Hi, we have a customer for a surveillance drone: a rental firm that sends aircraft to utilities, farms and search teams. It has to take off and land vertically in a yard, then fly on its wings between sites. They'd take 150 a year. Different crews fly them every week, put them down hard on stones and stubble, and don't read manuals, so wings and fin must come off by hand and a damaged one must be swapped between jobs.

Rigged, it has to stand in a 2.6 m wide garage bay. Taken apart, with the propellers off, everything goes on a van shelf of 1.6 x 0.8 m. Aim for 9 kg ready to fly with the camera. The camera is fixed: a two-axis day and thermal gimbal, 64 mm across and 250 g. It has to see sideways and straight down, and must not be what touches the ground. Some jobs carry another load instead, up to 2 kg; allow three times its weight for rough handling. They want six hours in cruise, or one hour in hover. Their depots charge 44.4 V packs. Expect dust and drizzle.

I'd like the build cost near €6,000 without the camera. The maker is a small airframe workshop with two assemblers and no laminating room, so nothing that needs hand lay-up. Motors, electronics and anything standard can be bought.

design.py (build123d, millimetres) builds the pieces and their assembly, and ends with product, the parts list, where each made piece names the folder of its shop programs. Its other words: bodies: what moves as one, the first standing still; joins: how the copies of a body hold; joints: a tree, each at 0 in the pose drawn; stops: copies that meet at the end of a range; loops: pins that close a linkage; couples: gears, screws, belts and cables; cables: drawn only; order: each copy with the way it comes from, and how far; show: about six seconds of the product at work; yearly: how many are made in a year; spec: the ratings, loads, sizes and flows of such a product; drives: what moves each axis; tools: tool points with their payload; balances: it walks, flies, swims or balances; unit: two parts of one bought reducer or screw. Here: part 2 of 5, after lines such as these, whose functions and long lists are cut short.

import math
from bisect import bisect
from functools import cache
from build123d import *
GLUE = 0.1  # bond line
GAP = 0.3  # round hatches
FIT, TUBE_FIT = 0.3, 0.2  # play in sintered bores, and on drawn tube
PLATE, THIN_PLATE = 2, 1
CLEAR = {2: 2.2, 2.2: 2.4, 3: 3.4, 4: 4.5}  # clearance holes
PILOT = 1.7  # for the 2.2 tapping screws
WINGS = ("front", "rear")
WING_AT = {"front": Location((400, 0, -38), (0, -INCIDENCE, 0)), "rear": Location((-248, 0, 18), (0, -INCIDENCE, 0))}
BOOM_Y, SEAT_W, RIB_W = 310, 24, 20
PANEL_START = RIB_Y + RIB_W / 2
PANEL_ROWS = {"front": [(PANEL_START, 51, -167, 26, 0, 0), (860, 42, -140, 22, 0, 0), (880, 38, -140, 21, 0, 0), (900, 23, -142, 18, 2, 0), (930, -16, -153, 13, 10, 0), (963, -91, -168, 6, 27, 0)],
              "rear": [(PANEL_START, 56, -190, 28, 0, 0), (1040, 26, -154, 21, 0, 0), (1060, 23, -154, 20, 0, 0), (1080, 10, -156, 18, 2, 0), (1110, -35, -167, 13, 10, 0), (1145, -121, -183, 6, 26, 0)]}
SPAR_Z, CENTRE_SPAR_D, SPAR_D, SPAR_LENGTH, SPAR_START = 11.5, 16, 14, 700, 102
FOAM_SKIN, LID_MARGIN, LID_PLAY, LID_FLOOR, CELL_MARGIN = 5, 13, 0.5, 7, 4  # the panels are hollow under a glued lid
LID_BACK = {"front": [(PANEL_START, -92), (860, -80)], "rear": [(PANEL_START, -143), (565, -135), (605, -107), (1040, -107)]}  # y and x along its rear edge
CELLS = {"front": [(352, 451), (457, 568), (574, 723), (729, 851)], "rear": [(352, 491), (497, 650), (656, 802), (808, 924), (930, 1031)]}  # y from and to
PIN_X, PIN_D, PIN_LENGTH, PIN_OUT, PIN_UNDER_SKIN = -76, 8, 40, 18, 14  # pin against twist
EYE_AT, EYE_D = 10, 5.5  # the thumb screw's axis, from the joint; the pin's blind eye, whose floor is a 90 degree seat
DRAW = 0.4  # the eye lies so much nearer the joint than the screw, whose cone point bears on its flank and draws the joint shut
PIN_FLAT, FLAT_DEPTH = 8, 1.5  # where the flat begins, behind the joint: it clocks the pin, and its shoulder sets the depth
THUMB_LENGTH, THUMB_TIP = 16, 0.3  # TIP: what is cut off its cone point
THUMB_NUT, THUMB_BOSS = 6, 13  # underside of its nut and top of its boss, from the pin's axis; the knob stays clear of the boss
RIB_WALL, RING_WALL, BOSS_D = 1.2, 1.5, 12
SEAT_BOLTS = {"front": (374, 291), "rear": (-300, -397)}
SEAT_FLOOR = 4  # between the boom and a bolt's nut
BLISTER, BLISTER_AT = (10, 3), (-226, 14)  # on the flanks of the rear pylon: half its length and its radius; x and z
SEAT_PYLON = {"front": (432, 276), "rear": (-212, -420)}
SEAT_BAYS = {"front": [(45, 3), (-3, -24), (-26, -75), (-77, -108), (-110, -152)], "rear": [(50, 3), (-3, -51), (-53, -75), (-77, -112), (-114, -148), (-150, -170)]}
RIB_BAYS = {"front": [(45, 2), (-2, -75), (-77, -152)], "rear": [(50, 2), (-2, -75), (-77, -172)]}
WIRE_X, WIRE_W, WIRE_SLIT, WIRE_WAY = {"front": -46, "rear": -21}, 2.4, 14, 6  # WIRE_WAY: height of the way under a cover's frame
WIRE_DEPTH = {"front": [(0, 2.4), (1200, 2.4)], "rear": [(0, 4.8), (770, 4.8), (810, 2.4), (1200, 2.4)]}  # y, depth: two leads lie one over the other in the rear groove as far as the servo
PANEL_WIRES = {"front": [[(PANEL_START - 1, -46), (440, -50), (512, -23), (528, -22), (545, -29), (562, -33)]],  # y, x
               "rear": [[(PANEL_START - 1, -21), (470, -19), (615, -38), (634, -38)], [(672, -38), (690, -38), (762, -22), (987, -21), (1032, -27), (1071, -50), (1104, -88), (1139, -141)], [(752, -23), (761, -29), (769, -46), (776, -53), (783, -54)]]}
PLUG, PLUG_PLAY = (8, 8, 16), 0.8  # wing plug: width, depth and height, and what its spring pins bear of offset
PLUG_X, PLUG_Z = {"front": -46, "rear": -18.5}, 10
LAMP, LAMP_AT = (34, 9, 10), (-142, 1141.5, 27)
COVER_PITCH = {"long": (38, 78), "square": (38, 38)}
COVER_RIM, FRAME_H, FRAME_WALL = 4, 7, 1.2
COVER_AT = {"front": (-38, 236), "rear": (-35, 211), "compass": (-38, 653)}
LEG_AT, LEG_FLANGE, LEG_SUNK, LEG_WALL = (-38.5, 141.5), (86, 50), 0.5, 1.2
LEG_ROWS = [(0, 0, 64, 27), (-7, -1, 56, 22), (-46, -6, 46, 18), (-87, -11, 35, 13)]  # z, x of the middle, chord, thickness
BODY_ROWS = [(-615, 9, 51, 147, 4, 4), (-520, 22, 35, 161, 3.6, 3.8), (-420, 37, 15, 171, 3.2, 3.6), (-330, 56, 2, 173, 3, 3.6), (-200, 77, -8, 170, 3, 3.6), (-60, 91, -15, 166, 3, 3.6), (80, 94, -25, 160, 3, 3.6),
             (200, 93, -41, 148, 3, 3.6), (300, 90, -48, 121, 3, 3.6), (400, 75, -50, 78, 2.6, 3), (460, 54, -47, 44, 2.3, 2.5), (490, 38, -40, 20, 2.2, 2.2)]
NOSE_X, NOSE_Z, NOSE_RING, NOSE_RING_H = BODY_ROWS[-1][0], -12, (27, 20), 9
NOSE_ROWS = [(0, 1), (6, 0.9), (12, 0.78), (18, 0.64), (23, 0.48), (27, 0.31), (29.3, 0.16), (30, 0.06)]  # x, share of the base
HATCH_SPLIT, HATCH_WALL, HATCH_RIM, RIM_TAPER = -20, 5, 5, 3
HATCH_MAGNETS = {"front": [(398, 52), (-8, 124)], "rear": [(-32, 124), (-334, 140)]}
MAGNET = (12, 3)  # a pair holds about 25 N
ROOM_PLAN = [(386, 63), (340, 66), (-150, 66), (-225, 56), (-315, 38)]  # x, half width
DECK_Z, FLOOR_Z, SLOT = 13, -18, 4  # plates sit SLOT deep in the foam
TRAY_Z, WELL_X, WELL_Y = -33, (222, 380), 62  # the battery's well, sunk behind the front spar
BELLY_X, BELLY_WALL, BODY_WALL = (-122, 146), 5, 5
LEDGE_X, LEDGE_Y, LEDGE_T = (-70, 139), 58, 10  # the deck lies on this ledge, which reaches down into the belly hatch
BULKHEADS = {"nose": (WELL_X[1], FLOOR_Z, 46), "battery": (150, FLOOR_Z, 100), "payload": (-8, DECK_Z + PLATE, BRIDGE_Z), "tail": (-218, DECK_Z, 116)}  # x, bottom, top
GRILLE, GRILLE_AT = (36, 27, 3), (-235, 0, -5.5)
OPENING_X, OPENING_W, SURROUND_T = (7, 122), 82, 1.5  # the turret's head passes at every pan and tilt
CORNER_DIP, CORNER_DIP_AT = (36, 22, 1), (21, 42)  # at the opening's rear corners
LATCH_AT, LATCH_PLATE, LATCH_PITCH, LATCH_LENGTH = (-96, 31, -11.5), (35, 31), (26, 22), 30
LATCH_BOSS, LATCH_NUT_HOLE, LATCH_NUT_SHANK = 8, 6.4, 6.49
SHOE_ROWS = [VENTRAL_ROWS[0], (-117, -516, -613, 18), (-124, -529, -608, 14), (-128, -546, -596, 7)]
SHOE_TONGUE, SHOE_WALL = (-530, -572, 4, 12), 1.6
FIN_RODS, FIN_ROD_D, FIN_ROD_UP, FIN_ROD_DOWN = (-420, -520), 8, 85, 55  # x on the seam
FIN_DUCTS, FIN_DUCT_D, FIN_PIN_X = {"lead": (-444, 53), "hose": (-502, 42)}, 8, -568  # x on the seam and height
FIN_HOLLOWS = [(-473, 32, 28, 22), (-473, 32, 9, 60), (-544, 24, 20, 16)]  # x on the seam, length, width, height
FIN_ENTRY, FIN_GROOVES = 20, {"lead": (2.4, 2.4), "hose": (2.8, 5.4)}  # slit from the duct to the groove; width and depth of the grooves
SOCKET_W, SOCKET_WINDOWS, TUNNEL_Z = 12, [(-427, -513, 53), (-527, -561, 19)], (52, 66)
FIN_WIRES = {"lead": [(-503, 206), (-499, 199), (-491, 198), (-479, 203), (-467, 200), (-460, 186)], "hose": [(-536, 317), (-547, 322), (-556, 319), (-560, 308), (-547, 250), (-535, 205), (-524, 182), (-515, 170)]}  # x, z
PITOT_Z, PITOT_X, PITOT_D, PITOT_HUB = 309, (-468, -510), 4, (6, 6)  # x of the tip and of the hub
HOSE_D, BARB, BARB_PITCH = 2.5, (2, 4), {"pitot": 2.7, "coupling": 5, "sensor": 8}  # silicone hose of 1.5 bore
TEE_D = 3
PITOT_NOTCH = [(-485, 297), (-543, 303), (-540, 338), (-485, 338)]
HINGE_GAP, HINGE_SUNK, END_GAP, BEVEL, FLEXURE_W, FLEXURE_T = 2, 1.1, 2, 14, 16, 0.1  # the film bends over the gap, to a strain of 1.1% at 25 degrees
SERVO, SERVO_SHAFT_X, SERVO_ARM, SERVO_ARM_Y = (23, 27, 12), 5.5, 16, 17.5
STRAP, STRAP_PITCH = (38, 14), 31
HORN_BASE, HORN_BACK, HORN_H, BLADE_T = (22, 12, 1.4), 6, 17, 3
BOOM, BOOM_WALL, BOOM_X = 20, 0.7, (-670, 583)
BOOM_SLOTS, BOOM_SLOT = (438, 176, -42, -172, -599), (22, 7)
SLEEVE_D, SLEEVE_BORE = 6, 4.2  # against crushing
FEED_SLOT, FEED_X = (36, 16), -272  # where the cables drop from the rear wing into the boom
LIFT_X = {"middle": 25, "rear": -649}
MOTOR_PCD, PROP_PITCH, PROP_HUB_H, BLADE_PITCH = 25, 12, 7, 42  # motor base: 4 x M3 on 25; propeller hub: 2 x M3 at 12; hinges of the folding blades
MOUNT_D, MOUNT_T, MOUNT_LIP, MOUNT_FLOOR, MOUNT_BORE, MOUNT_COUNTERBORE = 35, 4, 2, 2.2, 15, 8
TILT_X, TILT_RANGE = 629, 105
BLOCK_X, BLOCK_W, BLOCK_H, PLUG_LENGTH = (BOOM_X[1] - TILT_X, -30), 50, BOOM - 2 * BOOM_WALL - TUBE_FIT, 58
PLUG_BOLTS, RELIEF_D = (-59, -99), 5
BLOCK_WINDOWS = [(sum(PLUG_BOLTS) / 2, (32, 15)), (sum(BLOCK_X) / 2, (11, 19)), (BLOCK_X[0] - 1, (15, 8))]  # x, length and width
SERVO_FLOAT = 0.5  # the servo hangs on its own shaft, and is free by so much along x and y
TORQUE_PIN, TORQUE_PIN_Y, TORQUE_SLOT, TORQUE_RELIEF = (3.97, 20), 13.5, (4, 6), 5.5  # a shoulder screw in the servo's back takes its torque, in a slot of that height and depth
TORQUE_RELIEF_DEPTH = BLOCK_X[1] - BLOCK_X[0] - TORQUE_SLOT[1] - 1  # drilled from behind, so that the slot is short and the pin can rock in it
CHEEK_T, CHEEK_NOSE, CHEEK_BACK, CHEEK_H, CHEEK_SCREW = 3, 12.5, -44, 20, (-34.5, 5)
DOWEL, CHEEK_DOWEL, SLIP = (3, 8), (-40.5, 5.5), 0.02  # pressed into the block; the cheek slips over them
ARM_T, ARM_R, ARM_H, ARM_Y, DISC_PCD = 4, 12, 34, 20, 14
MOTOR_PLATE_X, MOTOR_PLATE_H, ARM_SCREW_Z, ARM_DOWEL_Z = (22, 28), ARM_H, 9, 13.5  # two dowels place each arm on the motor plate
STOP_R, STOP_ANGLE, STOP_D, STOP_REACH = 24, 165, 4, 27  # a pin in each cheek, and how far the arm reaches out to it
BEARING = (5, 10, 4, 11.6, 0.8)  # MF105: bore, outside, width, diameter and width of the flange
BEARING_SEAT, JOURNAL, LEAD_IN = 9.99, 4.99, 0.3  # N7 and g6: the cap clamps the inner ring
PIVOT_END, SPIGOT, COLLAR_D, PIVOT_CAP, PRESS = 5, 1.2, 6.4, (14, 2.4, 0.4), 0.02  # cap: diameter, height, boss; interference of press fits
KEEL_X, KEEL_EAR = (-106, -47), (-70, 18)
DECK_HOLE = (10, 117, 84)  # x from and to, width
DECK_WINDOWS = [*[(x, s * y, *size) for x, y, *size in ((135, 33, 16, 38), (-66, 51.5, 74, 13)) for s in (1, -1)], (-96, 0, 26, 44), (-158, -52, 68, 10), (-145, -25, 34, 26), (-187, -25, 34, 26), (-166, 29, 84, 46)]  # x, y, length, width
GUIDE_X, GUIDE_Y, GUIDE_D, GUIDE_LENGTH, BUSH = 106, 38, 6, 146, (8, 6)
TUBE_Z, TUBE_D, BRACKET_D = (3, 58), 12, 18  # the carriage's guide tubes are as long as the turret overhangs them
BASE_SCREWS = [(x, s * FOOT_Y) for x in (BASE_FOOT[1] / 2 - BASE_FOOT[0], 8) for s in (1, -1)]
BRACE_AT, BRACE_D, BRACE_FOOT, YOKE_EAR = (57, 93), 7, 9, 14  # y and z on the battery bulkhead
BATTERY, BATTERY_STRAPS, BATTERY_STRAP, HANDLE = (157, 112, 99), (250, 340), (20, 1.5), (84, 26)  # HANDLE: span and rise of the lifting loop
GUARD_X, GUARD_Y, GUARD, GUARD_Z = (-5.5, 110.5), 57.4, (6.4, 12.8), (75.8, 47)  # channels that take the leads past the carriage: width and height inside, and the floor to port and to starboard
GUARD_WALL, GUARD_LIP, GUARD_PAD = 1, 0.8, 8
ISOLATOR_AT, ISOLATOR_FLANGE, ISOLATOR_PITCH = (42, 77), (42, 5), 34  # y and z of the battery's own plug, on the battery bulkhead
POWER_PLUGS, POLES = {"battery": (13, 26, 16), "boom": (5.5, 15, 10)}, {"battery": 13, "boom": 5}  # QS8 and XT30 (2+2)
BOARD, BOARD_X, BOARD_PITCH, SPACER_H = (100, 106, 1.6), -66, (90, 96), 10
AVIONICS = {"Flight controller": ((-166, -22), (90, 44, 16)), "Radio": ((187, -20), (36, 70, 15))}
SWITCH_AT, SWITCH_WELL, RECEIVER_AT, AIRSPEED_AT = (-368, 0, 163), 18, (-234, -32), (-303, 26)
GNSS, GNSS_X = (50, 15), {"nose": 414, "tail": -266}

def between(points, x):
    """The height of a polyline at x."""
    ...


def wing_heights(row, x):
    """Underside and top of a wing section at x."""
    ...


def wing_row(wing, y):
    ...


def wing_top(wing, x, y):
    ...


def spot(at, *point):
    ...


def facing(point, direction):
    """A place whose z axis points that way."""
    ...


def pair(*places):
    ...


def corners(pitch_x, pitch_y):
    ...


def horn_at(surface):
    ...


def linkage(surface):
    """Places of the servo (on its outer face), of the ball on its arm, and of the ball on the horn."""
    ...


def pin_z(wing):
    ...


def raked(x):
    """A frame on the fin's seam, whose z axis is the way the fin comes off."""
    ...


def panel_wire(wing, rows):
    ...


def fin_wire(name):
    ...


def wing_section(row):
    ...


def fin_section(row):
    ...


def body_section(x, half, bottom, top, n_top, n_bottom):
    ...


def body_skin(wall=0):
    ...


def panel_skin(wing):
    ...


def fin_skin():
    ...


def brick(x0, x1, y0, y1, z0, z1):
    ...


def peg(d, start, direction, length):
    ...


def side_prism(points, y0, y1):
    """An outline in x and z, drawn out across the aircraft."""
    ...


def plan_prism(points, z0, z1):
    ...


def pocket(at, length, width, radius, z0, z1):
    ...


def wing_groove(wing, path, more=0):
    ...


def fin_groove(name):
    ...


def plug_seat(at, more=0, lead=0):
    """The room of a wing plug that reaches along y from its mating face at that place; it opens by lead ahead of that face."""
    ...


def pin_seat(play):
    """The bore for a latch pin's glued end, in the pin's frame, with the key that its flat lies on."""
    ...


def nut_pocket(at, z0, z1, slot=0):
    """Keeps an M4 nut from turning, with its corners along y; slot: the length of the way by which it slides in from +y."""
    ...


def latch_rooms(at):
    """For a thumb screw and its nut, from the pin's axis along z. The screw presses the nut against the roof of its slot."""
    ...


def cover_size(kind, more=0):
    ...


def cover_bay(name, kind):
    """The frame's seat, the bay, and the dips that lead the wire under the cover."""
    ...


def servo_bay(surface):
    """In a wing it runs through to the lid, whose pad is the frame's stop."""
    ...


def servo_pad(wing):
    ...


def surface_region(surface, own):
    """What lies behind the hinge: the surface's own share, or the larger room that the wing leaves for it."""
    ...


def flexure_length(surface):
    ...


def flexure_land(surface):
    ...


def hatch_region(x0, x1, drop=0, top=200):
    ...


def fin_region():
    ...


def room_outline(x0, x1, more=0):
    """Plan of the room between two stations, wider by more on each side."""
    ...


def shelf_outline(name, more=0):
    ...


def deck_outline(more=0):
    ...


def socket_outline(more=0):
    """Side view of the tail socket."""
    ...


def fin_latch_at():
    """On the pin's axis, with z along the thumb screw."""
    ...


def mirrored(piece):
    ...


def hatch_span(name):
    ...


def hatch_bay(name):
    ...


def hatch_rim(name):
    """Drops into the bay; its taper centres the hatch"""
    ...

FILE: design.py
def hatch_hollows(name):
    """The dome inside and outside the rim, and the seats of the magnets"""
    (x0, x1), (back, front) = hatch_bay(name), hatch_span(name)
    inside = plan_prism(room_outline(x0 + HATCH_RIM, x1 - HATCH_RIM, -GAP - HATCH_RIM), 0, 195)
    outside = brick(back + HATCH_WALL, min(front - HATCH_WALL, 250), -100, 100, 0, 195).cut(plan_prism(room_outline(x0, x1, -GAP), 0, 195), *[brick(x - 20, x + 20, -10, 10, 0, 195) for x, _ in HATCH_MAGNETS[name]])
    if name == "rear":
        outside = outside.cut(brick(x0, -170, -100, 100, 0, 195))
    return [*[solid for room in (inside, *outside.solids()) for solid in (room & body_skin(HATCH_WALL)).solids()],
            *[peg(MAGNET[0] + GLUE, (x, 0, z - MAGNET[1]), (0, 0, 1), 2 * MAGNET[1]) for x, z in HATCH_MAGNETS[name]]]


def make_hatch(name):
    with BuildPart() as part:
        add(body_skin())
        add(hatch_region(*hatch_span(name)), mode=Mode.INTERSECT)
        add(hatch_rim(name))
        add(hatch_hollows(name), mode=Mode.SUBTRACT)
    return part.part


def opening(more, z0, z1):
    """The turret's opening, round in front."""
    length, width = OPENING_X[1] - OPENING_X[0] + 2 * more, OPENING_W + 2 * more
    with BuildPart() as part:
        with BuildSketch(Plane((sum(OPENING_X) / 2, 0, z0))) as plan:
            Rectangle(length, width)
            fillet(plan.vertices().group_by(Axis.X)[-1], 32 + more)
            fillet(plan.vertices().group_by(Axis.X)[0], 12 + more)
        extrude(amount=z1 - z0)
    return part.part


BELLY_MAGNET_X = BELLY_X[1] - 11


def belly_recesses():
    """The opening, the dips at its corners and the seats of the latches."""
    cuts = [opening(SURROUND_T + GLUE, -60, 0).solid(), *[pocket(at, *CORNER_DIP[:2], 5, -60, 0).cut(body_skin(CORNER_DIP[2])) for at in pair(Pos(*CORNER_DIP_AT))]]
    return cuts + [pocket(at, LATCH_PLATE[0] + 2 * GLUE, LATCH_PLATE[1] + 2 * GLUE, 3, -8, THIN_PLATE + FRAME_H) for at in pair(Pos(*LATCH_AT))]


def belly_hollows():
    """Its hollow, the holes of the latch screws, the magnet's seat and room for the screw heads under the deck"""
    holes = [(LATCH_BOSS + FIT, LATCH_AT[0], s * LATCH_AT[1], 20) for s in (1, -1)] + [(MAGNET[0] + GLUE, BELLY_MAGNET_X, 0, MAGNET[1])] + [(8, BOARD_X + x, y, 3) for x, y in corners(*BOARD_PITCH) if x < 0]
    return [brick(-73, BELLY_MAGNET_X - 10, -100, 100, -60, 20) & body_skin(BELLY_WALL),
            *[brick(BELLY_MAGNET_X - 14, LEDGE_X[1] + 1, s * 12, s * 100, -60, 20) & body_skin(BELLY_WALL) for s in (1, -1)],
            *[brick(BELLY_X[0] + 6, -70, y0, y1, -60, 20) & body_skin(BELLY_WALL) for y0, y1 in ((-11, 11), (51, 100), (-100, -51))], *[peg(d, (x, y, DECK_Z + 1), (0, 0, -1), depth + 1) for d, x, y, depth in holes]]


def make_belly_hatch():
    with BuildPart() as part:
        add(body_skin())
        add(brick(BELLY_X[0] + GAP, BELLY_X[1] - GAP, -120, 120, -80, DECK_Z), mode=Mode.INTERSECT)
        for cut in [*belly_hollows(), *belly_recesses()]:
            add(cut, mode=Mode.SUBTRACT)
    return part.part


def make_surround():
    with BuildPart() as part:
        add(opening(SURROUND_T, -60, -12))
        add(opening(0, -61, 0), mode=Mode.SUBTRACT)
        add(body_skin(), mode=Mode.INTERSECT)
    return part.part


def make_latch_block():
    """Carries the latch plate in the foam; the screw clamps its boss to the deck"""
    with BuildPart() as part:
        with BuildSketch():
            RectangleRounded(*LATCH_PLATE, 3)
            Circle(CLEAR[4] / 2, mode=Mode.SUBTRACT)
            with GridLocations(*LATCH_PITCH, 2, 2):
                Circle(PILOT / 2, mode=Mode.SUBTRACT)
            with GridLocations(0, LATCH_PITCH[1] - 3, 1, 2):
                RectangleRounded(17, 8, 2, mode=Mode.SUBTRACT)
            with GridLocations(LATCH_PITCH[0] - 4, 0, 2, 1):
                RectangleRounded(9, 7, 2, mode=Mode.SUBTRACT)
        extrude(amount=FRAME_H)
        add(make_tube(LATCH_BOSS, CLEAR[4], 0, DECK_Z - LATCH_AT[2] - THIN_PLATE))
    return part.part


def make_latch_plate():
    with BuildPart() as part:
        with BuildSketch():
            RectangleRounded(*LATCH_PLATE, 3)
            Circle(CLEAR[4] / 2, mode=Mode.SUBTRACT)
            with GridLocations(*LATCH_PITCH, 2, 2):
                Circle(CLEAR[2.2] / 2, mode=Mode.SUBTRACT)
        extrude(amount=THIN_PLATE)
    return part.part


def make_grille():
    with BuildPart() as part:
        with BuildSketch():
            RectangleRounded(*GRILLE[:2], 1)
            with GridLocations(16.5, 6, 2, 4):
                Rectangle(15, 4.6, mode=Mode.SUBTRACT)
        extrude(amount=GRILLE[2])
    return part.part


def nose_screws():
    """Places of the nose cap's screws, under their heads."""
    (wide, high), x = NOSE_RING, NOSE_X + NOSE_RING_H / 2
    return [facing((x, y * (wide + 1.5), NOSE_Z + 2 + z * (high + 1.5)), (0, y, z)) for y, z in ((1, 0), (-1, 0), (0, 1), (0, -1))]


def make_nose_cap():
    _, half, bottom, top, *n = BODY_ROWS[-1]
    shell = lambda rows, wall: Solid.make_loft([body_section(NOSE_X + x - wall, (half - wall) * f, NOSE_Z + (bottom + wall - NOSE_Z) * f, NOSE_Z + (top - wall - NOSE_Z) * f, *n) for x, f in rows])
    with BuildPart() as part:
        add(shell(NOSE_ROWS, 0))
        with BuildSketch(Plane.YZ.offset(NOSE_X)):
            with Locations((0, NOSE_Z + 2)):
                Ellipse(*NOSE_RING)
        extrude(amount=NOSE_RING_H, mode=Mode.SUBTRACT)
        add(shell([(10.5, 0.84), *NOSE_ROWS[3:]], 1.8), mode=Mode.SUBTRACT)
        with Locations(*nose_screws()):
            Cylinder(2.4, 15, align=(Align.CENTER, Align.CENTER, Align.MIN), mode=Mode.SUBTRACT)
            Cylinder(CLEAR[2.2] / 2, 6, mode=Mode.SUBTRACT)
    return part.part


def make_nose_ring():
    """Glued on the foam, to take the cap's screws"""
    wide, high = (r - GLUE for r in NOSE_RING)
    with BuildPart() as part:
        with BuildSketch(Plane.YZ.offset(NOSE_X)):
            with Locations((0, NOSE_Z + 2)):
                Ellipse(wide, high)
        extrude(amount=NOSE_RING_H - 0.5)
        with BuildSketch(Plane.YZ.offset(NOSE_X + 1.2)):
            with Locations((0, NOSE_Z + 2)):
                Ellipse(wide - 5, high - 5)
        extrude(amount=NOSE_RING_H, mode=Mode.SUBTRACT)
        with Locations(*nose_screws()):
            Cylinder(PILOT / 2, 16, mode=Mode.SUBTRACT)
    return part.part


def make_leg():
    """In the front wing's frame; hollow, with the flange on z = 0."""
    with BuildPart() as part:
        with BuildSketch():
            Ellipse(LEG_FLANGE[0] / 2, LEG_FLANGE[1] / 2)
        extrude(amount=-PLATE)
        for wall, mode in ((0, Mode.ADD), (LEG_WALL, Mode.SUBTRACT)):
            rings = [Wire(Edge.make_ellipse(chord / 2 - wall, thick / 2 - wall, Plane((x, 0, z + 2 * wall - 1)))) for z, x, chord, thick in LEG_ROWS]
            add(Solid.make_loft(rings, ruled=True), mode=mode)
    return part.part


def make_shoe():
    front, back, width, height = SHOE_TONGUE
    top, floor = SHOE_ROWS[0][0], SHOE_ROWS[2][0]
    with BuildPart() as part:
        add(Solid.make_loft([fin_section(r) for r in SHOE_ROWS]))
        add(Solid.make_loft([fin_section((z + (z == top), nose - SHOE_WALL - 1, tail + 12, thick - 2 * SHOE_WALL)) for z, nose, tail, thick in SHOE_ROWS[:3]], ruled=True), mode=Mode.SUBTRACT)  # hollow
        with BuildSketch(Plane(((front + back) / 2, 0, floor))):
            RectangleRounded(front - back, width, 1)  # tongue
        extrude(amount=top + height - floor)
    return part.part


def make_bulkhead(name):
    """Lies flat: x across the aircraft, y up"""
    x, low, high = BULKHEADS[name]
    half = between(ROOM_PLAN, x) + SLOT
    foot = 8 * (low < 0)
    with BuildPart() as part:
        with BuildSketch() as face:
            with Locations((0, (low + foot + high) / 2)):
                Rectangle(2 * half, high - low - foot)
            if foot:
                with Locations((0, low + foot / 2)):
                    Rectangle(2 * (half - SLOT - 0.5), foot)
                fillet([v for v in face.vertices() if abs(v.Y - low - foot) < 0.01 and abs(v.X) < half - 1], 2)
            lintel = 24 * (name == "battery")  # carries the isolator and the retractor's braces
            with Locations((0, (low + high - lintel) / 2)):
                RectangleRounded(2 * half - (12 if name == "nose" else 16), high - low - 16 - foot / 2 - lintel, 10, mode=Mode.SUBTRACT)
            if lintel:
                with Locations(ISOLATOR_AT):
                    RectangleRounded(*[size + 2 * GLUE for size in POWER_PLUGS["battery"][1::-1]], 2 + GLUE, mode=Mode.SUBTRACT)
                    with GridLocations(ISOLATOR_PITCH, 0, 2, 1):
                        Circle(CLEAR[3] / 2, mode=Mode.SUBTRACT)
                with Locations((-21, high - 17)):
                    RectangleRounded(58, 20, 6, mode=Mode.SUBTRACT)
                with Locations(*[(s * BRACE_AT[0], BRACE_AT[1]) for s in (1, -1)]):
                    Circle(CLEAR[2.2] / 2, mode=Mode.SUBTRACT)
        extrude(amount=PLATE)
    return part.part


def make_deck():
    """Ties the fuselage together over the belly hatch, and carries the retractor and the avionics"""
    with BuildPart() as part:
        with BuildSketch():
            Polygon(*reversed(deck_outline()), align=None)
            with Locations((sum(DECK_HOLE[:2]) / 2, 0)):
                RectangleRounded(DECK_HOLE[1] - DECK_HOLE[0], DECK_HOLE[2], 6, mode=Mode.SUBTRACT)
            with Locations((DECK_HOLE[1] - BRACKET_D / 2 - 2, 0)):
                RectangleRounded(BRACKET_D + 4, 2 * GUIDE_Y + BRACKET_D + 2, 6, mode=Mode.SUBTRACT)
            with Locations((BOARD_X + 16, 0)):
                RectangleRounded(54, 66, 8, mode=Mode.SUBTRACT)
            for x, y, length, width in DECK_WINDOWS:
                with Locations((x, y)):
                    RectangleRounded(length, width, 4, mode=Mode.SUBTRACT)
            with Locations(*[(GUIDE_X + x, y) for x, y in BASE_SCREWS]):
                Circle(CLEAR[2.2] / 2, mode=Mode.SUBTRACT)
            with Locations((BELLY_MAGNET_X, 0)):
                Circle((MAGNET[0] + GLUE) / 2, mode=Mode.SUBTRACT)
            with Locations(*[(BOARD_X + x, y) for x, y in corners(*BOARD_PITCH)]):
                Circle(CLEAR[3] / 2, mode=Mode.SUBTRACT)
            with Locations(*[(LATCH_AT[0], s * LATCH_AT[1]) for s in (1, -1)]):
                Circle(LATCH_NUT_HOLE / 2, mode=Mode.SUBTRACT)
        extrude(amount=PLATE)
    return part.part


def make_battery_tray():
    """The floor of the battery's well; the straps go round it and the pack"""
    with BuildPart() as part:
        with BuildSketch():
            RectangleRounded(BATTERY[0], BATTERY[1] - 6, 4)
            with GridLocations(49, 48, 3, 2):
                RectangleRounded(41, 40, 8, mode=Mode.SUBTRACT)
        extrude(amount=PLATE)
    return part.part


def make_radio_shelf():
    """Butts on the battery bulkhead, and its front edge is the pack's rear stop. The cooling air rises through its port window"""
    back, front, ((x, y), (length, width, _)) = BULKHEADS["battery"][0] + PLATE + GLUE, WELL_X[0], AVIONICS["Radio"]
    with BuildPart() as part:
        with BuildSketch():
            with Locations(((back + front) / 2, 0)):
                RectangleRounded(front - back, BATTERY[1] + 4, 3)
            with Locations((x, y)):
                RectangleRounded(front - back - 16, width - 16, 6, mode=Mode.SUBTRACT)
            with Locations((x, 33)):
                RectangleRounded(front - back - 16, 34, 6, mode=Mode.SUBTRACT)
        extrude(amount=PLATE)
    return part.part


def make_lead_guard():
    """A channel whose lips keep the leads in; z = 0 is its floor, and its pads are glued to the fuselage's wall"""
    (width, high), length = GUARD, GUARD_X[1] - GUARD_X[0]
    with BuildPart() as part:
        with BuildSketch(Plane.YZ):
            with Locations((0, high / 2)):
                RectangleRounded(width + 2 * GUARD_WALL, high + 2 * GUARD_WALL, 3)
                RectangleRounded(width, high, 3 - GUARD_WALL, mode=Mode.SUBTRACT)
            with Locations((0, high)):
                Rectangle(width - 2 * GUARD_LIP, high, mode=Mode.SUBTRACT)
        extrude(amount=length / 2, both=True)
        add([brick(s * length / 2, s * (length / 2 - GUARD_PAD), (width + GUARD_WALL) / 2, between(ROOM_PLAN, GUARD_X[1]) - GLUE - GUARD_Y, 2, high - 2) for s in (1, -1)])
    return part.part


def tee_spots():
    return [(AIRSPEED_AT[0] + s * BARB_PITCH["sensor"] / 2, 0) for s in (1, -1)]


def make_shelf(name):
    """Carries a satellite receiver"""
    with BuildPart() as part:
        with BuildSketch():
            Polygon(*reversed(shelf_outline(name)), align=None)
            with Locations((GNSS_X[name], 0)):
                Circle(GNSS[0] / 2 - 5, mode=Mode.SUBTRACT)
            if name == "tail":
                with Locations(*tee_spots()):
                    Circle((TEE_D + GLUE) / 2, mode=Mode.SUBTRACT)
                with Locations((RECEIVER_AT[0] + 3, 16)):
                    RectangleRounded(16, 66, 5, mode=Mode.SUBTRACT)
                with Locations(*[(GNSS_X[name] - 5, s * 33) for s in (1, -1)]):
                    SlotOverall(38, 14, mode=Mode.SUBTRACT)
        extrude(amount=PLATE)
    return part.part


def make_switch_plate():
    """The floor of the arming switch's well"""
    with BuildPart() as part:
        with BuildSketch():
            RectangleRounded(SWITCH_WELL + SLOT, SWITCH_WELL + 2 * SLOT, 1)
            Circle(3.6, mode=Mode.SUBTRACT)
        extrude(amount=PLATE)
    return part.part


# ---------------------------------------------------------------- tail

def fin_joint(name):
    """A place for the plug of the servo lead or of the hoses: y points up into the fin, and z along the seam."""
    return raked(FIN_DUCTS[name][0]) * Location(Plane((0, 0, 0), (0, 1, 0), (1, 0, 0)))


def fin_bores():
    """For the rods, the pin, the servo lead and the hoses with their plugs"""
    bores = [(x, FIN_ROD_D + GLUE, FIN_ROD_UP) for x in FIN_RODS] + [(x, FIN_DUCT_D, height) for x, height in FIN_DUCTS.values()]
    hollows = [pocket(raked(x), length, width, 3, -15, height) for x, length, width, height in FIN_HOLLOWS]
    plugs = [plug_seat(fin_joint(name), lead=5) for name in FIN_DUCTS]
    return [peg(d, (0, 0, -5), (0, 0, 1), height + 5).moved(raked(x)) for x, d, height in bores] + [*hollows, *plugs, pin_seat(GLUE).moved(raked(FIN_PIN_X) * Rot(180, 0, 0))]


def fin_recesses():
    """What is sunk into the fin from its port side."""
    entries = [pocket(raked(x) * Pos(0, 0, height + 4 - FIN_ENTRY / 2) * Rot(-90, 0, 0), 3.6, FIN_ENTRY, 1.6, 0, 30) for x, height in FIN_DUCTS.values()]
    return [*[fin_groove(name) for name in FIN_WIRES], surface_region("rudder", False), *servo_bay("rudder"), *entries]


@cache
def make_fin():
    with BuildPart() as part:
        add([body_skin(), fin_skin()])
        add(fin_region(), mode=Mode.INTERSECT)
        for cut in [side_prism(PITOT_NOTCH, -20, 20), flexure_land("rudder"), *fin_recesses(), *fin_bores()]:
            add(cut, mode=Mode.SUBTRACT)
    return part.part


def make_tail_socket():
    """Takes the fin's rods, latch and plugs between the fuselage halves"""
    with BuildPart() as part:
        add(side_prism(socket_outline(), -SOCKET_W / 2, SOCKET_W / 2))
        for front, back, depth in SOCKET_WINDOWS:
            window = [spot(raked(x), 0, 0, -z) for x, z in ((front, 3), (back, 3), (back, depth), (front, depth))]
            add(side_prism([(p.X, p.Z) for p in window], -SOCKET_W, SOCKET_W), mode=Mode.SUBTRACT)
        cradles = [fin_joint(name) * Rot(0, 0, 180) for name in FIN_DUCTS]
        add([plug_seat(at, RING_WALL, 3) & side_prism(socket_outline(), -SOCKET_W, SOCKET_W) for at in cradles])
        add([plug_seat(at, lead=5) for at in cradles], mode=Mode.SUBTRACT)
        with BuildSketch(Plane(fin_latch_at())):
            Circle(BOSS_D / 2)
        extrude(amount=THUMB_BOSS)
        add(latch_rooms(fin_latch_at()), mode=Mode.SUBTRACT)
        with Locations(*[raked(x) for x in FIN_RODS]):
            Hole((FIN_ROD_D + FIT) / 2, FIN_ROD_DOWN)
        with Locations(raked(FIN_PIN_X)):
            Hole((PIN_D + FIT) / 2, PIN_OUT + 0.5)
        with Locations(*[raked(x) for x, _ in FIN_DUCTS.values()]):
            Hole(FIN_DUCT_D / 2, FIN_ROD_DOWN + 12)
    return part.part

def make_pitot_holder():
    """The tube goes in from behind, with its hoses on, as far as its hub."""
    (tip, hub), (hub_d, hub_length) = PITOT_X, PITOT_HUB
    barbs = Vector(hub - hub_length - BARB[1], 0, PITOT_Z)
    with BuildPart() as part:
        add(fin_skin())
        add(side_prism(PITOT_NOTCH, -20, 20), mode=Mode.INTERSECT)
        with Locations(facing((tip - 26, 0, PITOT_Z), (-1, 0, 0))):
            Cone(3.2, 5, 26, align=(Align.CENTER, Align.CENTER, Align.MIN))
        add([peg(PITOT_D + FIT, (tip, 0, PITOT_Z), (-1, 0, 0), tip - hub), peg(hub_d + FIT, (hub, 0, PITOT_Z), (-1, 0, 0), 40)], mode=Mode.SUBTRACT)
        add(peg(2 * HOSE_D + 0.8, barbs + (-2, 0, 0), fin_wire("hose")[1] - Vector(0, HOSE_D, 0) - barbs, 26), mode=Mode.SUBTRACT)  # way of the hoses
        add(fin_groove("hose"), mode=Mode.SUBTRACT)
    return part.part


# ---------------------------------------------------------------- wings

def panel_recesses(wing):
    """What is sunk into a panel's underside."""
    x = WIRE_X[wing]
    cuts = [surface_region(wing, False), *servo_bay(wing), brick(x - 1.5, x + 1.5, PANEL_START - 2, PANEL_START + WIRE_SLIT, -6, PLUG_Z), *[wing_groove(wing, panel_wire(wing, rows)) for rows in PANEL_WIRES[wing]]]
    if wing == "rear":
        cuts += [*cover_bay("compass", "square"), pocket(Pos(*LAMP_AT) * Pos(0, 2), LAMP[0] + 2 * GLUE, LAMP[1] + 4, 2, -20, 20)]
    return cuts


def lid_plan(wing, y0, y1, less):
    """Front and rear edge of the lid between two stations, each from root to tip, drawn in by less."""
    nose = [(between([row[:2] for row in PANEL_ROWS[wing][:2]], y) - LID_MARGIN - less, y) for y in (y0, y1)]
    return nose, [(between(LID_BACK[wing], y) + less, y) for y in (y0, *[y for y, _ in LID_BACK[wing][1:-1] if y0 < y < y1], y1)]


def lid_bed(wing, more=0):
    """The wing, sunk by the lid's thickness."""
    return Solid.make_loft([wing_section(wing_row(wing, y)).translate((0, shift, -FOAM_SKIN - more)) for y, shift in ((PANEL_START, -2), (PANEL_ROWS[wing][1][0], 0))])


def lid_region(wing, rebate=False):
    """All that lies over the lid's underside, or over that of its rebate."""
    more = LID_PLAY * rebate
    nose, tail = lid_plan(wing, PANEL_START - 1, CELLS[wing][-1][1] + CELL_MARGIN + more, -more)
    return plan_prism(nose + tail[::-1], LID_FLOOR, 40).cut(lid_bed(wing, GLUE * rebate))


def spar_room():
    return peg(SPAR_D + GLUE, (0, PANEL_START - 1, SPAR_Z), (0, 1, 0), SPAR_START + SPAR_LENGTH + 2 - PANEL_START)


def panel_lands(wing):
    """Foam that stays in the cells, round the wire's slit and the bays"""
    x, y = (round(v) for v in tuple(linkage(wing)[0].position)[:2])
    rooms = [(WIRE_X[wing] - 1.5, PANEL_START, PANEL_START + WIRE_SLIT, PLUG_Z), (x - STRAP[0] / 2, y - SERVO[1] / 2 - FRAME_WALL, y + SERVO_ARM_Y + 5, 40)]
    if wing == "rear":
        (x, y), (length, width) = COVER_AT["compass"], cover_size("square")
        rooms.append((x - length / 2, y - width / 2, y + width / 2, 40))
    return [brick(back - FOAM_SKIN, 0, y0 - FOAM_SKIN, y1 + FOAM_SKIN, 0, top + FOAM_SKIN) for back, y0, y1, top in rooms]


@cache
def panel_channels(wing):
    """What is sunk into a panel's top: the spar's channel, the cells, the lid's rebate and the flexure's land"""
    with BuildPart() as channel:
        with BuildSketch(Plane.XZ.offset(1 - PANEL_START)):
            with Locations((0, SPAR_Z + 15)):
                SlotCenterToCenter(30, SPAR_D + GLUE, rotation=90)
        extrude(amount=PANEL_START - 2 - SPAR_START - SPAR_LENGTH)
    with BuildPart() as cells:
        for y0, y1 in CELLS[wing]:
            (nose, tail), web = lid_plan(wing, y0, y1, CELL_MARGIN), SPAR_D / 2 + FOAM_SKIN
            if y0 > SPAR_START + SPAR_LENGTH:
                add(plan_prism(nose + tail[::-1], FOAM_SKIN, 40))
            else:
                add([plan_prism([(-web, y0), (-web, y1), *tail[::-1]], FOAM_SKIN, 40), plan_prism([*nose, (web, y1), (web, y0)], FOAM_SKIN + 1, 40)])
        add(panel_lands(wing), mode=Mode.SUBTRACT)
        for rows in PANEL_WIRES[wing][:2]:
            add(wing_groove(wing, panel_wire(wing, [row for row in rows if row[0] < 1050]), FOAM_SKIN - 1), mode=Mode.SUBTRACT)  # ridge over the wire
        for (y0, x0), *_, (y1, x1) in PANEL_WIRES[wing][2:]:
            add(brick(x0, x1 - FOAM_SKIN, y0 - FOAM_SKIN, y1, 0, WIRE_DEPTH[wing][0][1] + FOAM_SKIN), mode=Mode.SUBTRACT)  # and over its branch
    return [channel.part.solid(), *cells.part.solids(), lid_region(wing, True), flexure_land(wing)]


@cache
def make_panel(wing):
    with BuildPart() as part:
        add(panel_skin(wing))
        for cut in [*panel_recesses(wing), *panel_channels(wing)]:
            add(cut, mode=Mode.SUBTRACT)
    return part.part


@cache
def make_surface(surface):
    """An elevon or the rudder, in the frame of its wing or fin."""
    with BuildPart() as part:
        add(fin_skin() if surface == "rudder" else panel_skin(surface))
        add(surface_region(surface, True), mode=Mode.INTERSECT)
        add(flexure_land(surface), mode=Mode.SUBTRACT)
        add(pocket(horn_at(surface) * Pos(-HORN_BASE[0] / 2, 0), HORN_BASE[0] + 2 * GLUE, HORN_BASE[1] + 2 * GLUE, 3, -5, HORN_BASE[2] / 2), mode=Mode.SUBTRACT)
    return part.part


def make_starboard_panel(wing):
    return mirrored(make_panel(wing))


def make_starboard_elevon(wing):
    return mirrored(make_surface(wing))


def make_flexure(surface):
    with BuildPart() as part:
        with BuildSketch():
            RectangleRounded(FLEXURE_W, flexure_length(surface), 2)
        extrude(amount=FLEXURE_T)
    return part.part


def make_lid(wing):
    """Closes the cells and the spar's channel"""
    with BuildPart() as part:
        add(panel_skin(wing))
        add(lid_region(wing).fuse(servo_pad(wing)), mode=Mode.INTERSECT)
        add(spar_room(), mode=Mode.SUBTRACT)
    return part.part


def make_starboard_lid(wing):
    return mirrored(make_lid(wing))


def wing_slice(wing, width):
    return Solid.extrude(Face(wing_section([-width / 2, *PANEL_ROWS[wing][0][1:]])), (0, width, 0))


def rib_body(wing, width, bays, spar_d):
    """A slice of the wing at the boom, about y = 0: skins and webs, rings round spar and pin, and a cradle that takes the plug from either side."""
    row, plug = PANEL_ROWS[wing][0], Pos(PLUG_X[wing], 0, PLUG_Z)
    seats = [plug * Rot(0, 0, turn) * Pos(0, -width / 2, 0) for turn in (0, 180)]
    with BuildPart() as part:
        add(wing_slice(wing, width))
        for front, back in bays:
            xs = [front + (back - front) * k / 5 for k in range(6)]
            floor, roof = [(x, wing_heights(row, x)[0] + RIB_WALL) for x in xs], [(x, wing_heights(row, x)[1] - RIB_WALL) for x in reversed(xs)]
            with BuildSketch(Plane.XZ):
                with BuildLine():
                    Spline(*floor) if front > 0 else Line((front, RIB_WALL), (back, RIB_WALL))
                    Spline(*roof)
                    for low, high in ((floor[0], roof[-1]), (floor[-1], roof[0])):
                        Line(low if front > 0 else (low[0], RIB_WALL), high)
                make_face()
            extrude(amount=width, both=True, mode=Mode.SUBTRACT)
        with BuildSketch(Plane.XZ):
            with Locations((0, SPAR_Z)):
                Circle((spar_d + FIT) / 2 + RING_WALL)
            with Locations((PIN_X, pin_z(wing))):
                SlotCenterToCenter(1, PIN_D + FIT + 2 * RING_WALL)
            with Locations((PLUG_X[wing], PLUG_Z)):
                Rectangle(PLUG[0] + 2 * RIB_WALL, PLUG[2] + 2 * RIB_WALL)
        extrude(amount=width / 2, both=True)
        with BuildSketch(Plane.XZ):
            with Locations((0, SPAR_Z)):
                Circle((spar_d + FIT) / 2)
            with Locations((PLUG_X[wing], PLUG_Z)):
                Rectangle(PLUG[0] + 2 * GLUE, PLUG[2] - 4)  # way of the wires
        extrude(amount=width, both=True, mode=Mode.SUBTRACT)
        add([plug_seat(at, lead=1) for at in seats], mode=Mode.SUBTRACT)
    return part.part


def seat_nuts(wing):
    """Where the nuts of the boom's bolts bear, with z away from the boom."""
    side = -1 if wing == "front" else 1
    return [Pos(x, 0, side * (BOOM / 2 + SEAT_FLOOR)) * Rot(90 - 90 * side, 0, 0) for x in SEAT_BOLTS[wing]]


def blister():
    with BuildPart() as part:
        with BuildSketch():
            Ellipse(*BLISTER)
            split(bisect_by=Plane.XZ)
        revolve(axis=Axis.X)
    return part.part.solid()


def make_boom_seat(wing):
    """In the aircraft's attitude. The boom lies on the front seat and hangs under the rear one."""
    side, (front, back), at = -1 if wing == "front" else 1, SEAT_PYLON[wing], WING_AT[wing]
    face, lip = side * BOOM / 2, side * (BOOM / 2 - 4)
    skin = lambda x, y=0: spot(at, x - at.position.X, 0, wing_top(wing, x - at.position.X, BOOM_Y) - RIB_WALL + y if wing == "front" else RIB_WALL).Z
    stations, pin, key = [front + (back - front) * k / 8 for k in range(9)], (PIN_X, -SEAT_W, pin_z(wing)), SEAT_W / 2 - PIN_FLAT
    with BuildPart() as part:
        add(rib_body(wing, SEAT_W, SEAT_BAYS[wing], CENTRE_SPAR_D).moved(at))
        add(side_prism([*[(x, skin(x) if wing == "front" else max(skin(x), face + RING_WALL)) for x in stations], (back + 6, lip), (front - 6, lip)], -SEAT_W / 2, SEAT_W / 2))
        add([peg(BOSS_D, (x, 0, face), (0, 0, side), 50) & wing_slice(wing, SEAT_W).moved(at) for x in SEAT_BOLTS[wing]])
        if wing == "rear":
            add([blister().moved(Pos(BLISTER_AT[0], s * (SEAT_W / 2 - 0.5), BLISTER_AT[1])) for s in (1, -1)])
        else:
            add(side_prism([(300, skin(300, 3)), (352, skin(352, 3)), (352, face - 2), (300, face - 2)], -SEAT_W, SEAT_W), mode=Mode.SUBTRACT)
            add(pocket(Pos(326, 0), 48, FEED_SLOT[1], 5, face - 3, 0), mode=Mode.SUBTRACT)
        add(brick(-500, 500, -BOOM / 2 - GLUE, BOOM / 2 + GLUE, -face, face), mode=Mode.SUBTRACT)
        add(peg(PIN_D + FIT, pin, (0, 1, 0), 2 * SEAT_W).cut(brick(PIN_X - PIN_D, PIN_X + PIN_D, -key, key, -5, pin[2] + FLAT_DEPTH - (PIN_D + FIT) / 2)).moved(at), mode=Mode.SUBTRACT)  # with a key for the pin's flat
        for at in seat_nuts(wing):
            add([nut_pocket(at, 0, 50), peg(CLEAR[4], (0, 0, 0), (0, 0, -1), SEAT_FLOOR).moved(at)], mode=Mode.SUBTRACT)
        if wing == "rear":
            add([pocket(Pos(x, 0), length, BOOM - 1, 5, 0, top) for x, length, top in ((-234, 34, 18), (-323, 32, 13))], mode=Mode.SUBTRACT)
            add(pocket(Pos(FEED_X, 0), *[size - 2 * FIT for size in FEED_SLOT], 5 - FIT, face - 2 * BOOM_WALL, face))  # a collar keeps the cables off the boom's edge
            add(pocket(Pos(FEED_X, 0), *[size - 2 * FIT - 2 for size in FEED_SLOT], 4 - FIT, 0, 19.5), mode=Mode.SUBTRACT)
    return part.part


def make_root_rib(wing):
    top = pin_z(wing) + THUMB_BOSS
    with BuildPart() as part:
        add(rib_body(wing, RIB_W, RIB_BAYS[wing], SPAR_D))
        with Locations((PIN_X, 0, top)):
            Cylinder(BOSS_D / 2, THUMB_BOSS, align=(Align.CENTER, Align.CENTER, Align.MAX))
        add(brick(PIN_X - 9, PIN_X + 12, -RIB_W, RIB_W, top - 1.5, top + 4) & wing_slice(wing, RIB_W))
        with BuildSketch(Plane.XZ):
            with Locations((PIN_X, pin_z(wing))):
                SlotCenterToCenter(1, PIN_D + FIT)  # takes up the scatter between spar and pin
        extrude(amount=RIB_W, both=True, mode=Mode.SUBTRACT)
        with Locations((PIN_X, 0, top)):
            Cone(7.3, 14.8, 5, align=(Align.CENTER, Align.CENTER, Align.MIN), mode=Mode.SUBTRACT)  # under the thumb screw
        add(latch_rooms(Pos(PIN_X, 0, pin_z(wing))), mode=Mode.SUBTRACT)
    return part.part


CONE_SEAT = 2  # radius and depth of the seat, from the pin's axis
EYE_FLOOR = (EYE_D / 2 - CONE_SEAT) / math.tan(math.radians(59))  # where the eye's drill ends
THUMB_HEAD = DRAW - CONE_SEAT + THUMB_TIP + THUMB_LENGTH  # the knob's underside, when the point bears


def make_latch_pin():
    """From the joint, z runs out to the free end"""
    r, low = PIN_D / 2, PIN_OUT - PIN_LENGTH
    with BuildPart() as part:
        with BuildSketch(Plane.XZ):
            Polygon((0, low), (r, low), (r, PIN_OUT - 1), (r - 1, PIN_OUT), (0, PIN_OUT), align=None)
        revolve(axis=Axis.Z)
        add(brick(-r, r, r - FLAT_DEPTH, r + 1, low, -PIN_FLAT), mode=Mode.SUBTRACT)
        add(turned((0, -CONE_SEAT), (CONE_SEAT, 0), (EYE_D / 2, EYE_FLOOR), (EYE_D / 2, PIN_D), (0, PIN_D)).moved(facing((0, 0, EYE_AT - DRAW), (0, -1, 0))), mode=Mode.SUBTRACT)
    return part.part


def make_cover(kind):
    with BuildPart() as part:
        with BuildSketch():
            RectangleRounded(*cover_size(kind), COVER_RIM)
            with GridLocations(*COVER_PITCH[kind], 2, 2):
                Circle(CLEAR[2.2] / 2, mode=Mode.SUBTRACT)
        extrude(amount=THIN_PLATE)
    return part.part


def make_cover_frame(kind):
    """Glued into the foam, to take the cover's screws"""
    with BuildPart() as part:
        with BuildSketch():
            RectangleRounded(*cover_size(kind), COVER_RIM)
            RectangleRounded(*cover_size(kind, -FRAME_WALL), COVER_RIM - FRAME_WALL, mode=Mode.SUBTRACT)
            with GridLocations(*COVER_PITCH[kind], 2, 2):
                Circle(COVER_RIM - 0.5)
                Circle(PILOT / 2, mode=Mode.SUBTRACT)
        extrude(amount=FRAME_H)
        add(brick(-COVER_PITCH[kind][0] / 2 + 3.6, COVER_PITCH[kind][0] / 2 - 3.6, -60, 60, -1, WIRE_WAY - THIN_PLATE), mode=Mode.SUBTRACT)  # ways for the wires
    return part.part


def make_servo_frame():
    """Open toward z = 0, where the strap closes it"""
    length, width, depth = SERVO[0] + 2 * GLUE, SERVO[1] + 2 * GLUE, SERVO[2]
    with BuildPart() as part:
        with BuildSketch():
            RectangleRounded(length + 2 * FRAME_WALL, width + 2 * FRAME_WALL, 1)
            RectangleRounded(*STRAP, 3)
        extrude(amount=depth + FRAME_WALL)
        with BuildSketch():
            Rectangle(length, width)
        extrude(amount=depth, mode=Mode.SUBTRACT)
        with BuildSketch():
            Rectangle(length - 3, width + 10)
        extrude(amount=depth - 1.5, mode=Mode.SUBTRACT)
        with GridLocations(STRAP_PITCH, 0, 2, 1):
            Hole(PILOT / 2, depth + FRAME_WALL)
    return part.part


def make_servo_strap():
    with BuildPart() as part:
        with BuildSketch():
            RectangleRounded(*STRAP, 3)
            with GridLocations(STRAP_PITCH, 0, 2, 1):
                Circle(CLEAR[2.2] / 2, mode=Mode.SUBTRACT)
        extrude(amount=THIN_PLATE)
    return part.part


def make_horn():
    length, width, thick = HORN_BASE
    with BuildPart() as part:
        with BuildSketch():
            with Locations((-length / 2, 0)):
                RectangleRounded(length, width, 3)
        extrude(amount=thick / 2, both=True)
        with BuildSketch(Plane.XZ):
            Polygon((-length + 3, 0), (HORN_BACK - 2.4, -HORN_H - 2.6), (HORN_BACK + 2.6, -HORN_H + 2.4), (-1, -4), (-1, 0), align=None)
            with Locations((HORN_BACK, -HORN_H)):
                Circle(3.6)
                Circle(CLEAR[2] / 2, mode=Mode.SUBTRACT)
        extrude(amount=BLADE_T / 2, both=True)
    return part.part


# ---------------------------------------------------------------- booms and tilt heads

def boom_bolts():
    """x, size and side of the head (1: on top) of the bolts that pass through the boom in sleeves."""
    seats = [(x, 4, 1 if wing == "front" else -1) for wing in WINGS for x in SEAT_BOLTS[wing]]
    return seats + [(x + s * MOTOR_PCD / 2, 3, -1) for x in LIFT_X.values() for s in (1, -1)]


def make_boom():
    with BuildPart() as part:
        with BuildSketch(Plane.YZ.offset(BOOM_X[0])):
            RectangleRounded(BOOM, BOOM, BOOM_WALL)
            Rectangle(BOOM - 2 * BOOM_WALL, BOOM - 2 * BOOM_WALL, mode=Mode.SUBTRACT)
        extrude(amount=BOOM_X[1] - BOOM_X[0])
        with BuildSketch(Plane.XZ):
            with Locations(*[(x, 0) for x in BOOM_SLOTS]):
                SlotOverall(*BOOM_SLOT)
        extrude(amount=BOOM, both=True, mode=Mode.SUBTRACT)
        for x, size, side in boom_bolts():
            with Locations(facing((x, 0, -side * BOOM / 2), (0, 0, -side))):
                CounterBoreHole(CLEAR[size] / 2, (SLEEVE_D + GLUE) / 2, BOOM / 2, BOOM)
        with Locations(*[facing((TILT_X + x, 0, -BOOM / 2), (0, 0, -1)) for x in PLUG_BOLTS]):
            Hole(CLEAR[3] / 2, 2 * BOOM_WALL)
        add(pocket(Pos(FEED_X, 0), *FEED_SLOT, 5, 0, BOOM), mode=Mode.SUBTRACT)
    return part.part


def make_boom_sleeve():
    with BuildPart() as part:
        with BuildSketch():
            Circle(SLEEVE_D / 2)
            Circle(SLEEVE_BORE / 2, mode=Mode.SUBTRACT)
        extrude(amount=BOOM - BOOM_WALL)
    return part.part


def make_boom_cap():
    inner = BOOM - 2 * BOOM_WALL - FIT
    with BuildPart() as part:
        with BuildSketch():
            RectangleRounded(BOOM, BOOM, BOOM_WALL)
        extrude(amount=2)
        chamfer(part.edges().group_by(Axis.Z)[-1], 0.5)
        with BuildSketch():
            RectangleRounded(inner, inner, 1)
            Rectangle(inner - 2.4, inner - 2.4, mode=Mode.SUBTRACT)
        extrude(amount=-4.5)
    return part.part


def make_motor_mount():
    """A saddle on the boom; its top takes a motor base with 4 x M3 on 25."""
    with BuildPart() as part:
        with BuildSketch():
            Circle(MOUNT_D / 2)
        extrude(amount=-MOUNT_T - MOUNT_LIP)
        with BuildSketch(Plane.XY.offset(-MOUNT_T)):
            Rectangle(2 * MOUNT_D, BOOM + TUBE_FIT)
            with GridLocations(0, MOTOR_PCD, 1, 2):
                Circle(MOUNT_COUNTERBORE / 2)
        extrude(amount=-MOUNT_LIP, mode=Mode.SUBTRACT)
        with Locations(*[facing((0, s * MOTOR_PCD / 2, -MOUNT_T), (0, 0, -1)) for s in (1, -1)]):
            CounterBoreHole(CLEAR[3] / 2, MOUNT_COUNTERBORE / 2, MOUNT_T - MOUNT_FLOOR, MOUNT_T)
        with GridLocations(MOTOR_PCD, 0, 2, 1):
            Hole(CLEAR[3] / 2, MOUNT_T)
        Hole(MOUNT_BORE / 2, MOUNT_T)
    return part.part


def block_outline():
    """Plan of the tilt block, without its windows."""
    back, front = BLOCK_X
    with BuildSketch() as plan:
        with Locations(((back + front) / 2, 0)):
            Rectangle(front - back, BLOCK_W)
        with Locations((back - PLUG_LENGTH / 2, 0)):
            Rectangle(PLUG_LENGTH, BLOCK_H)
        chamfer(plan.vertices().group_by(Axis.X)[0], 1)
        chamfer([v for v in plan.vertices() if v.X < CHEEK_BACK and abs(v.Y) > BLOCK_H], CHEEK_BACK - back)
    return plan.sketch


def torque_slot():
    """On the block's front face: x across the aircraft."""
    return Pos(TORQUE_PIN_Y, 0) * SlotCenterToCenter(2 * SERVO_FLOAT, TORQUE_SLOT[0], mode=Mode.PRIVATE)


def make_tilt_block():
    """Plugs into the boom, carries the cheeks, and keeps the servo from turning."""
    back, front = BLOCK_X
    with BuildPart() as part:
        with BuildSketch(Plane.XY.offset(-BLOCK_H / 2)):
            add(block_outline())
            with Locations(*[(back - RELIEF_D / 2, s * BLOCK_H / 2) for s in (1, -1)]):
                Circle(RELIEF_D / 2, mode=Mode.SUBTRACT)  # lets the shoulder meet the boom
            for x, size in BLOCK_WINDOWS:
                with Locations((x, 0)):
                    RectangleRounded(*size, 3, mode=Mode.SUBTRACT)
            with Locations(*[(x, 0) for x in PLUG_BOLTS]):
                Circle(1.5, mode=Mode.SUBTRACT)
        extrude(amount=BLOCK_H)
        with BuildSketch(Plane.YZ.offset(front)):
            add(torque_slot())
        extrude(amount=back - front, mode=Mode.SUBTRACT)
        relief, depth = TORQUE_RELIEF / 2, TORQUE_RELIEF_DEPTH
        add(turned((0, -depth - relief / math.tan(math.radians(59))), (relief, -depth), (relief, 0), (0, 0)).moved(facing((back, TORQUE_PIN_Y, 0), (-1, 0, 0))), mode=Mode.SUBTRACT)
        add([tapped(facing((CHEEK_SCREW[0], s * BLOCK_W / 2, z * CHEEK_SCREW[1]), (0, s, 0))) for s in (1, -1) for z in (1, -1)], mode=Mode.SUBTRACT)
        with Locations(*[facing((CHEEK_DOWEL[0], s * BLOCK_W / 2, z * CHEEK_DOWEL[1]), (0, s, 0)) for s in (1, -1) for z in (1, -1)]):
            Hole((DOWEL[0] - PRESS) / 2, DOWEL_DRILLED)
    return part.part


DOWEL_DRILLED = DOWEL[1] - CHEEK_T + 1.5
TAP_DEPTH, TAP_DRILL, TAP_DRILL_DEPTH = 7, 2.5, 9  # blind M3 holes


def tapped(at, depth=TAP_DEPTH, drilled=TAP_DRILL_DEPTH):
    """A blind M3 hole under that place, with its tap drill's run-out and point."""
    point = TAP_DRILL / 2 / math.tan(math.radians(59))
    with BuildPart() as part:
        with BuildSketch(Plane.XZ):
            Polygon((0, 0), (0, -drilled - point), (TAP_DRILL / 2, -drilled), (TAP_DRILL / 2, -depth), (1.5, -depth), (1.5, 0), align=None)
        revolve(axis=Axis.Z)
    return part.part.solid().moved(at)


def polar(angle, along, beside=0):
    return tuple(Vector(along, beside).rotate(Axis.Z, angle))[:2]


def make_tilt_cheek():
    """Lies flat, about the tilt axis, with y up."""
    with BuildPart() as part:
        with BuildSketch() as plan:
            Circle(CHEEK_NOSE)
            Polygon((0, -CHEEK_NOSE), (0, CHEEK_NOSE), (CHEEK_BACK, CHEEK_H / 2), (CHEEK_BACK, -CHEEK_H / 2), align=None)
            fillet(plan.vertices().group_by(Axis.X)[0], 3)
            Circle(BEARING_SEAT / 2, mode=Mode.SUBTRACT)
            with Locations(polar(STOP_ANGLE, STOP_R)):
                Circle((STOP_D - PRESS) / 2, mode=Mode.SUBTRACT)
            for x, y, length in ((-13, 5, 9), (-19, -5, 21)):
                with Locations((x, y)):
                    SlotOverall(length, 6, mode=Mode.SUBTRACT)
            with Locations(*[(CHEEK_SCREW[0], s * CHEEK_SCREW[1]) for s in (1, -1)]):
                Circle(CLEAR[3] / 2, mode=Mode.SUBTRACT)
            with Locations(*[(CHEEK_DOWEL[0], s * CHEEK_DOWEL[1]) for s in (1, -1)]):
                Circle((DOWEL[0] + SLIP) / 2, mode=Mode.SUBTRACT)
        extrude(amount=CHEEK_T)
        chamfer(part.edges().filter_by(GeomType.CIRCLE).filter_by(lambda edge: math.isclose(edge.radius, BEARING_SEAT / 2)), LEAD_IN)
    return part.part


COUNTERSINK = 6.8  # for ISO 10642 M3


def make_tilt_arm():
    """Lies flat, about the tilt axis, with y down. Its tail meets the stop pin in cruise, and its horn at full tilt."""
    tail, horn, r, front = -STOP_ANGLE, TILT_RANGE - STOP_ANGLE, STOP_D / 2, MOTOR_PLATE_X[1]
    with BuildPart() as part:
        with BuildSketch() as plan:
            Circle(ARM_R)
            Polygon((0, ARM_R), polar(horn, 0, r), polar(horn, STOP_REACH, r), polar(horn, STOP_REACH, r + 3), (front, -ARM_H / 2), (front, ARM_H / 2), align=None)
            Polygon(polar(tail, 0, -r), polar(tail, 0, -ARM_R), polar(tail, STOP_REACH, -r - 5), polar(tail, STOP_REACH, -r), align=None)
            fillet([v for v in plan.vertices() if v.Y < 0 and math.isclose(Vector(v).length, ARM_R, abs_tol=0.01)], 4.5)
            Circle((PIVOT_END - PRESS) / 2, mode=Mode.SUBTRACT)
            with Locations((17, -3)):
                SlotOverall(18, 6, rotation=90, mode=Mode.SUBTRACT)
            with Locations(*[(sum(MOTOR_PLATE_X) / 2, s * ARM_SCREW_Z) for s in (1, -1)]):
                Circle(CLEAR[3] / 2, mode=Mode.SUBTRACT)
            with Locations(*[(sum(MOTOR_PLATE_X) / 2, s * ARM_DOWEL_Z) for s in (1, -1)]):
                Circle((DOWEL[0] + SLIP) / 2, mode=Mode.SUBTRACT)
        extrude(amount=ARM_T)
        with Locations(*[(0, s * DISC_PCD / 2, ARM_T) for s in (1, -1)]):
            CounterSinkHole(CLEAR[3] / 2, COUNTERSINK / 2, ARM_T, 90)
    return part.part


def make_motor_plate():
    """Its top takes a motor base with 4 x M3 on 25; y runs along the tilt axis."""
    thick = MOTOR_PLATE_X[1] - MOTOR_PLATE_X[0]
    with BuildPart() as part:
        with BuildSketch():
            RectangleRounded(MOTOR_PLATE_H, 2 * ARM_Y, 1)
            Circle(9, mode=Mode.SUBTRACT)
            with PolarLocations(MOTOR_PCD / 2, 4):
                Circle(CLEAR[3] / 2, mode=Mode.SUBTRACT)
        extrude(amount=-thick)
        add([tapped(facing((z * ARM_SCREW_Z, s * ARM_Y, -thick / 2), (0, s, 0))) for s in (1, -1) for z in (1, -1)], mode=Mode.SUBTRACT)
        with Locations(*[facing((z * ARM_DOWEL_Z, s * ARM_Y, -thick / 2), (0, s, 0)) for s in (1, -1) for z in (1, -1)]):
            Hole((DOWEL[0] - PRESS) / 2, DOWEL_DRILLED)
    return part.part


BEARING_Y = BLOCK_W / 2 + CHEEK_T + BEARING[4] - BEARING[2]  # the bearing's inner face


def pivot_profile():
    """Radius and z of the pivot pin, from the spigot that centres the servo's disc to the journal; its collar lies on the arm at z = 0."""
    end, journal, collar = PIVOT_END / 2, JOURNAL / 2, COLLAR_D / 2
    low, seat = -ARM_T - SPIGOT, BEARING_Y - ARM_Y - ARM_T
    top = seat + BEARING[2] - 0.2
    return [(end - LEAD_IN, low), (end, low + LEAD_IN), (end, 0), (collar, 0), (collar, seat), (journal, seat), (journal, top - LEAD_IN), (journal - LEAD_IN, top)]


def make_pivot_pin():
    """Pressed into the bare arm on the bench; tapped M3 right through."""
    profile = pivot_profile()
    with BuildPart() as part:
        with BuildSketch(Plane.XZ):
            Polygon((1.5, profile[0][1]), *profile, (1.5, profile[-1][1]), align=None)
        revolve(axis=Axis.Z)
    return part.part


def make_pivot_cap():
    """Its boss clamps the bearing's inner ring on the pin."""
    d, high, boss = PIVOT_CAP
    with BuildPart() as part:
        Cylinder(COLLAR_D / 2, boss, align=(Align.CENTER, Align.CENTER, Align.MIN))
        with BuildSketch(Plane.XY.offset(boss)):
            Circle(d / 2)
        extrude(amount=high - boss)
        chamfer(part.edges().group_by(Axis.Z)[-1], LEAD_IN)
        with Locations((0, 0, high)):
            CounterSinkHole(CLEAR[3] / 2, COUNTERSINK / 2, high, 90)
    return part.part


def make_keel():
    """Under the boom; its ear carries the post that guides the motor leads."""
    (back, front), (ear_x, ear_y), half = KEEL_X, KEEL_EAR, BOOM / 2
    with BuildPart() as part:
        with BuildSketch() as plan:
            Polygon((back, half), (back, -half), (ear_x - 8, -half), (ear_x - 4, -ear_y - 5), (ear_x + 4, -ear_y - 5), (ear_x + 8, -half), (front, -half), (front, half), align=None)
            outer = [v for v in plan.vertices() if v.X in (back, front) or v.Y < -ear_y]
            fillet([v for v in plan.vertices() if v not in outer], 12)
            fillet(outer, 3)
            with Locations(*[(x, 0) for x in PLUG_BOLTS], (ear_x, -ear_y)):
                Circle(CLEAR[3] / 2, mode=Mode.SUBTRACT)
        extrude(amount=PLATE / 2, both=True)
    return part.part


# ---------------------------------------------------------------- retractor and power board

def guide_spots():
    return [(0, s * GUIDE_Y) for s in (1, -1)]
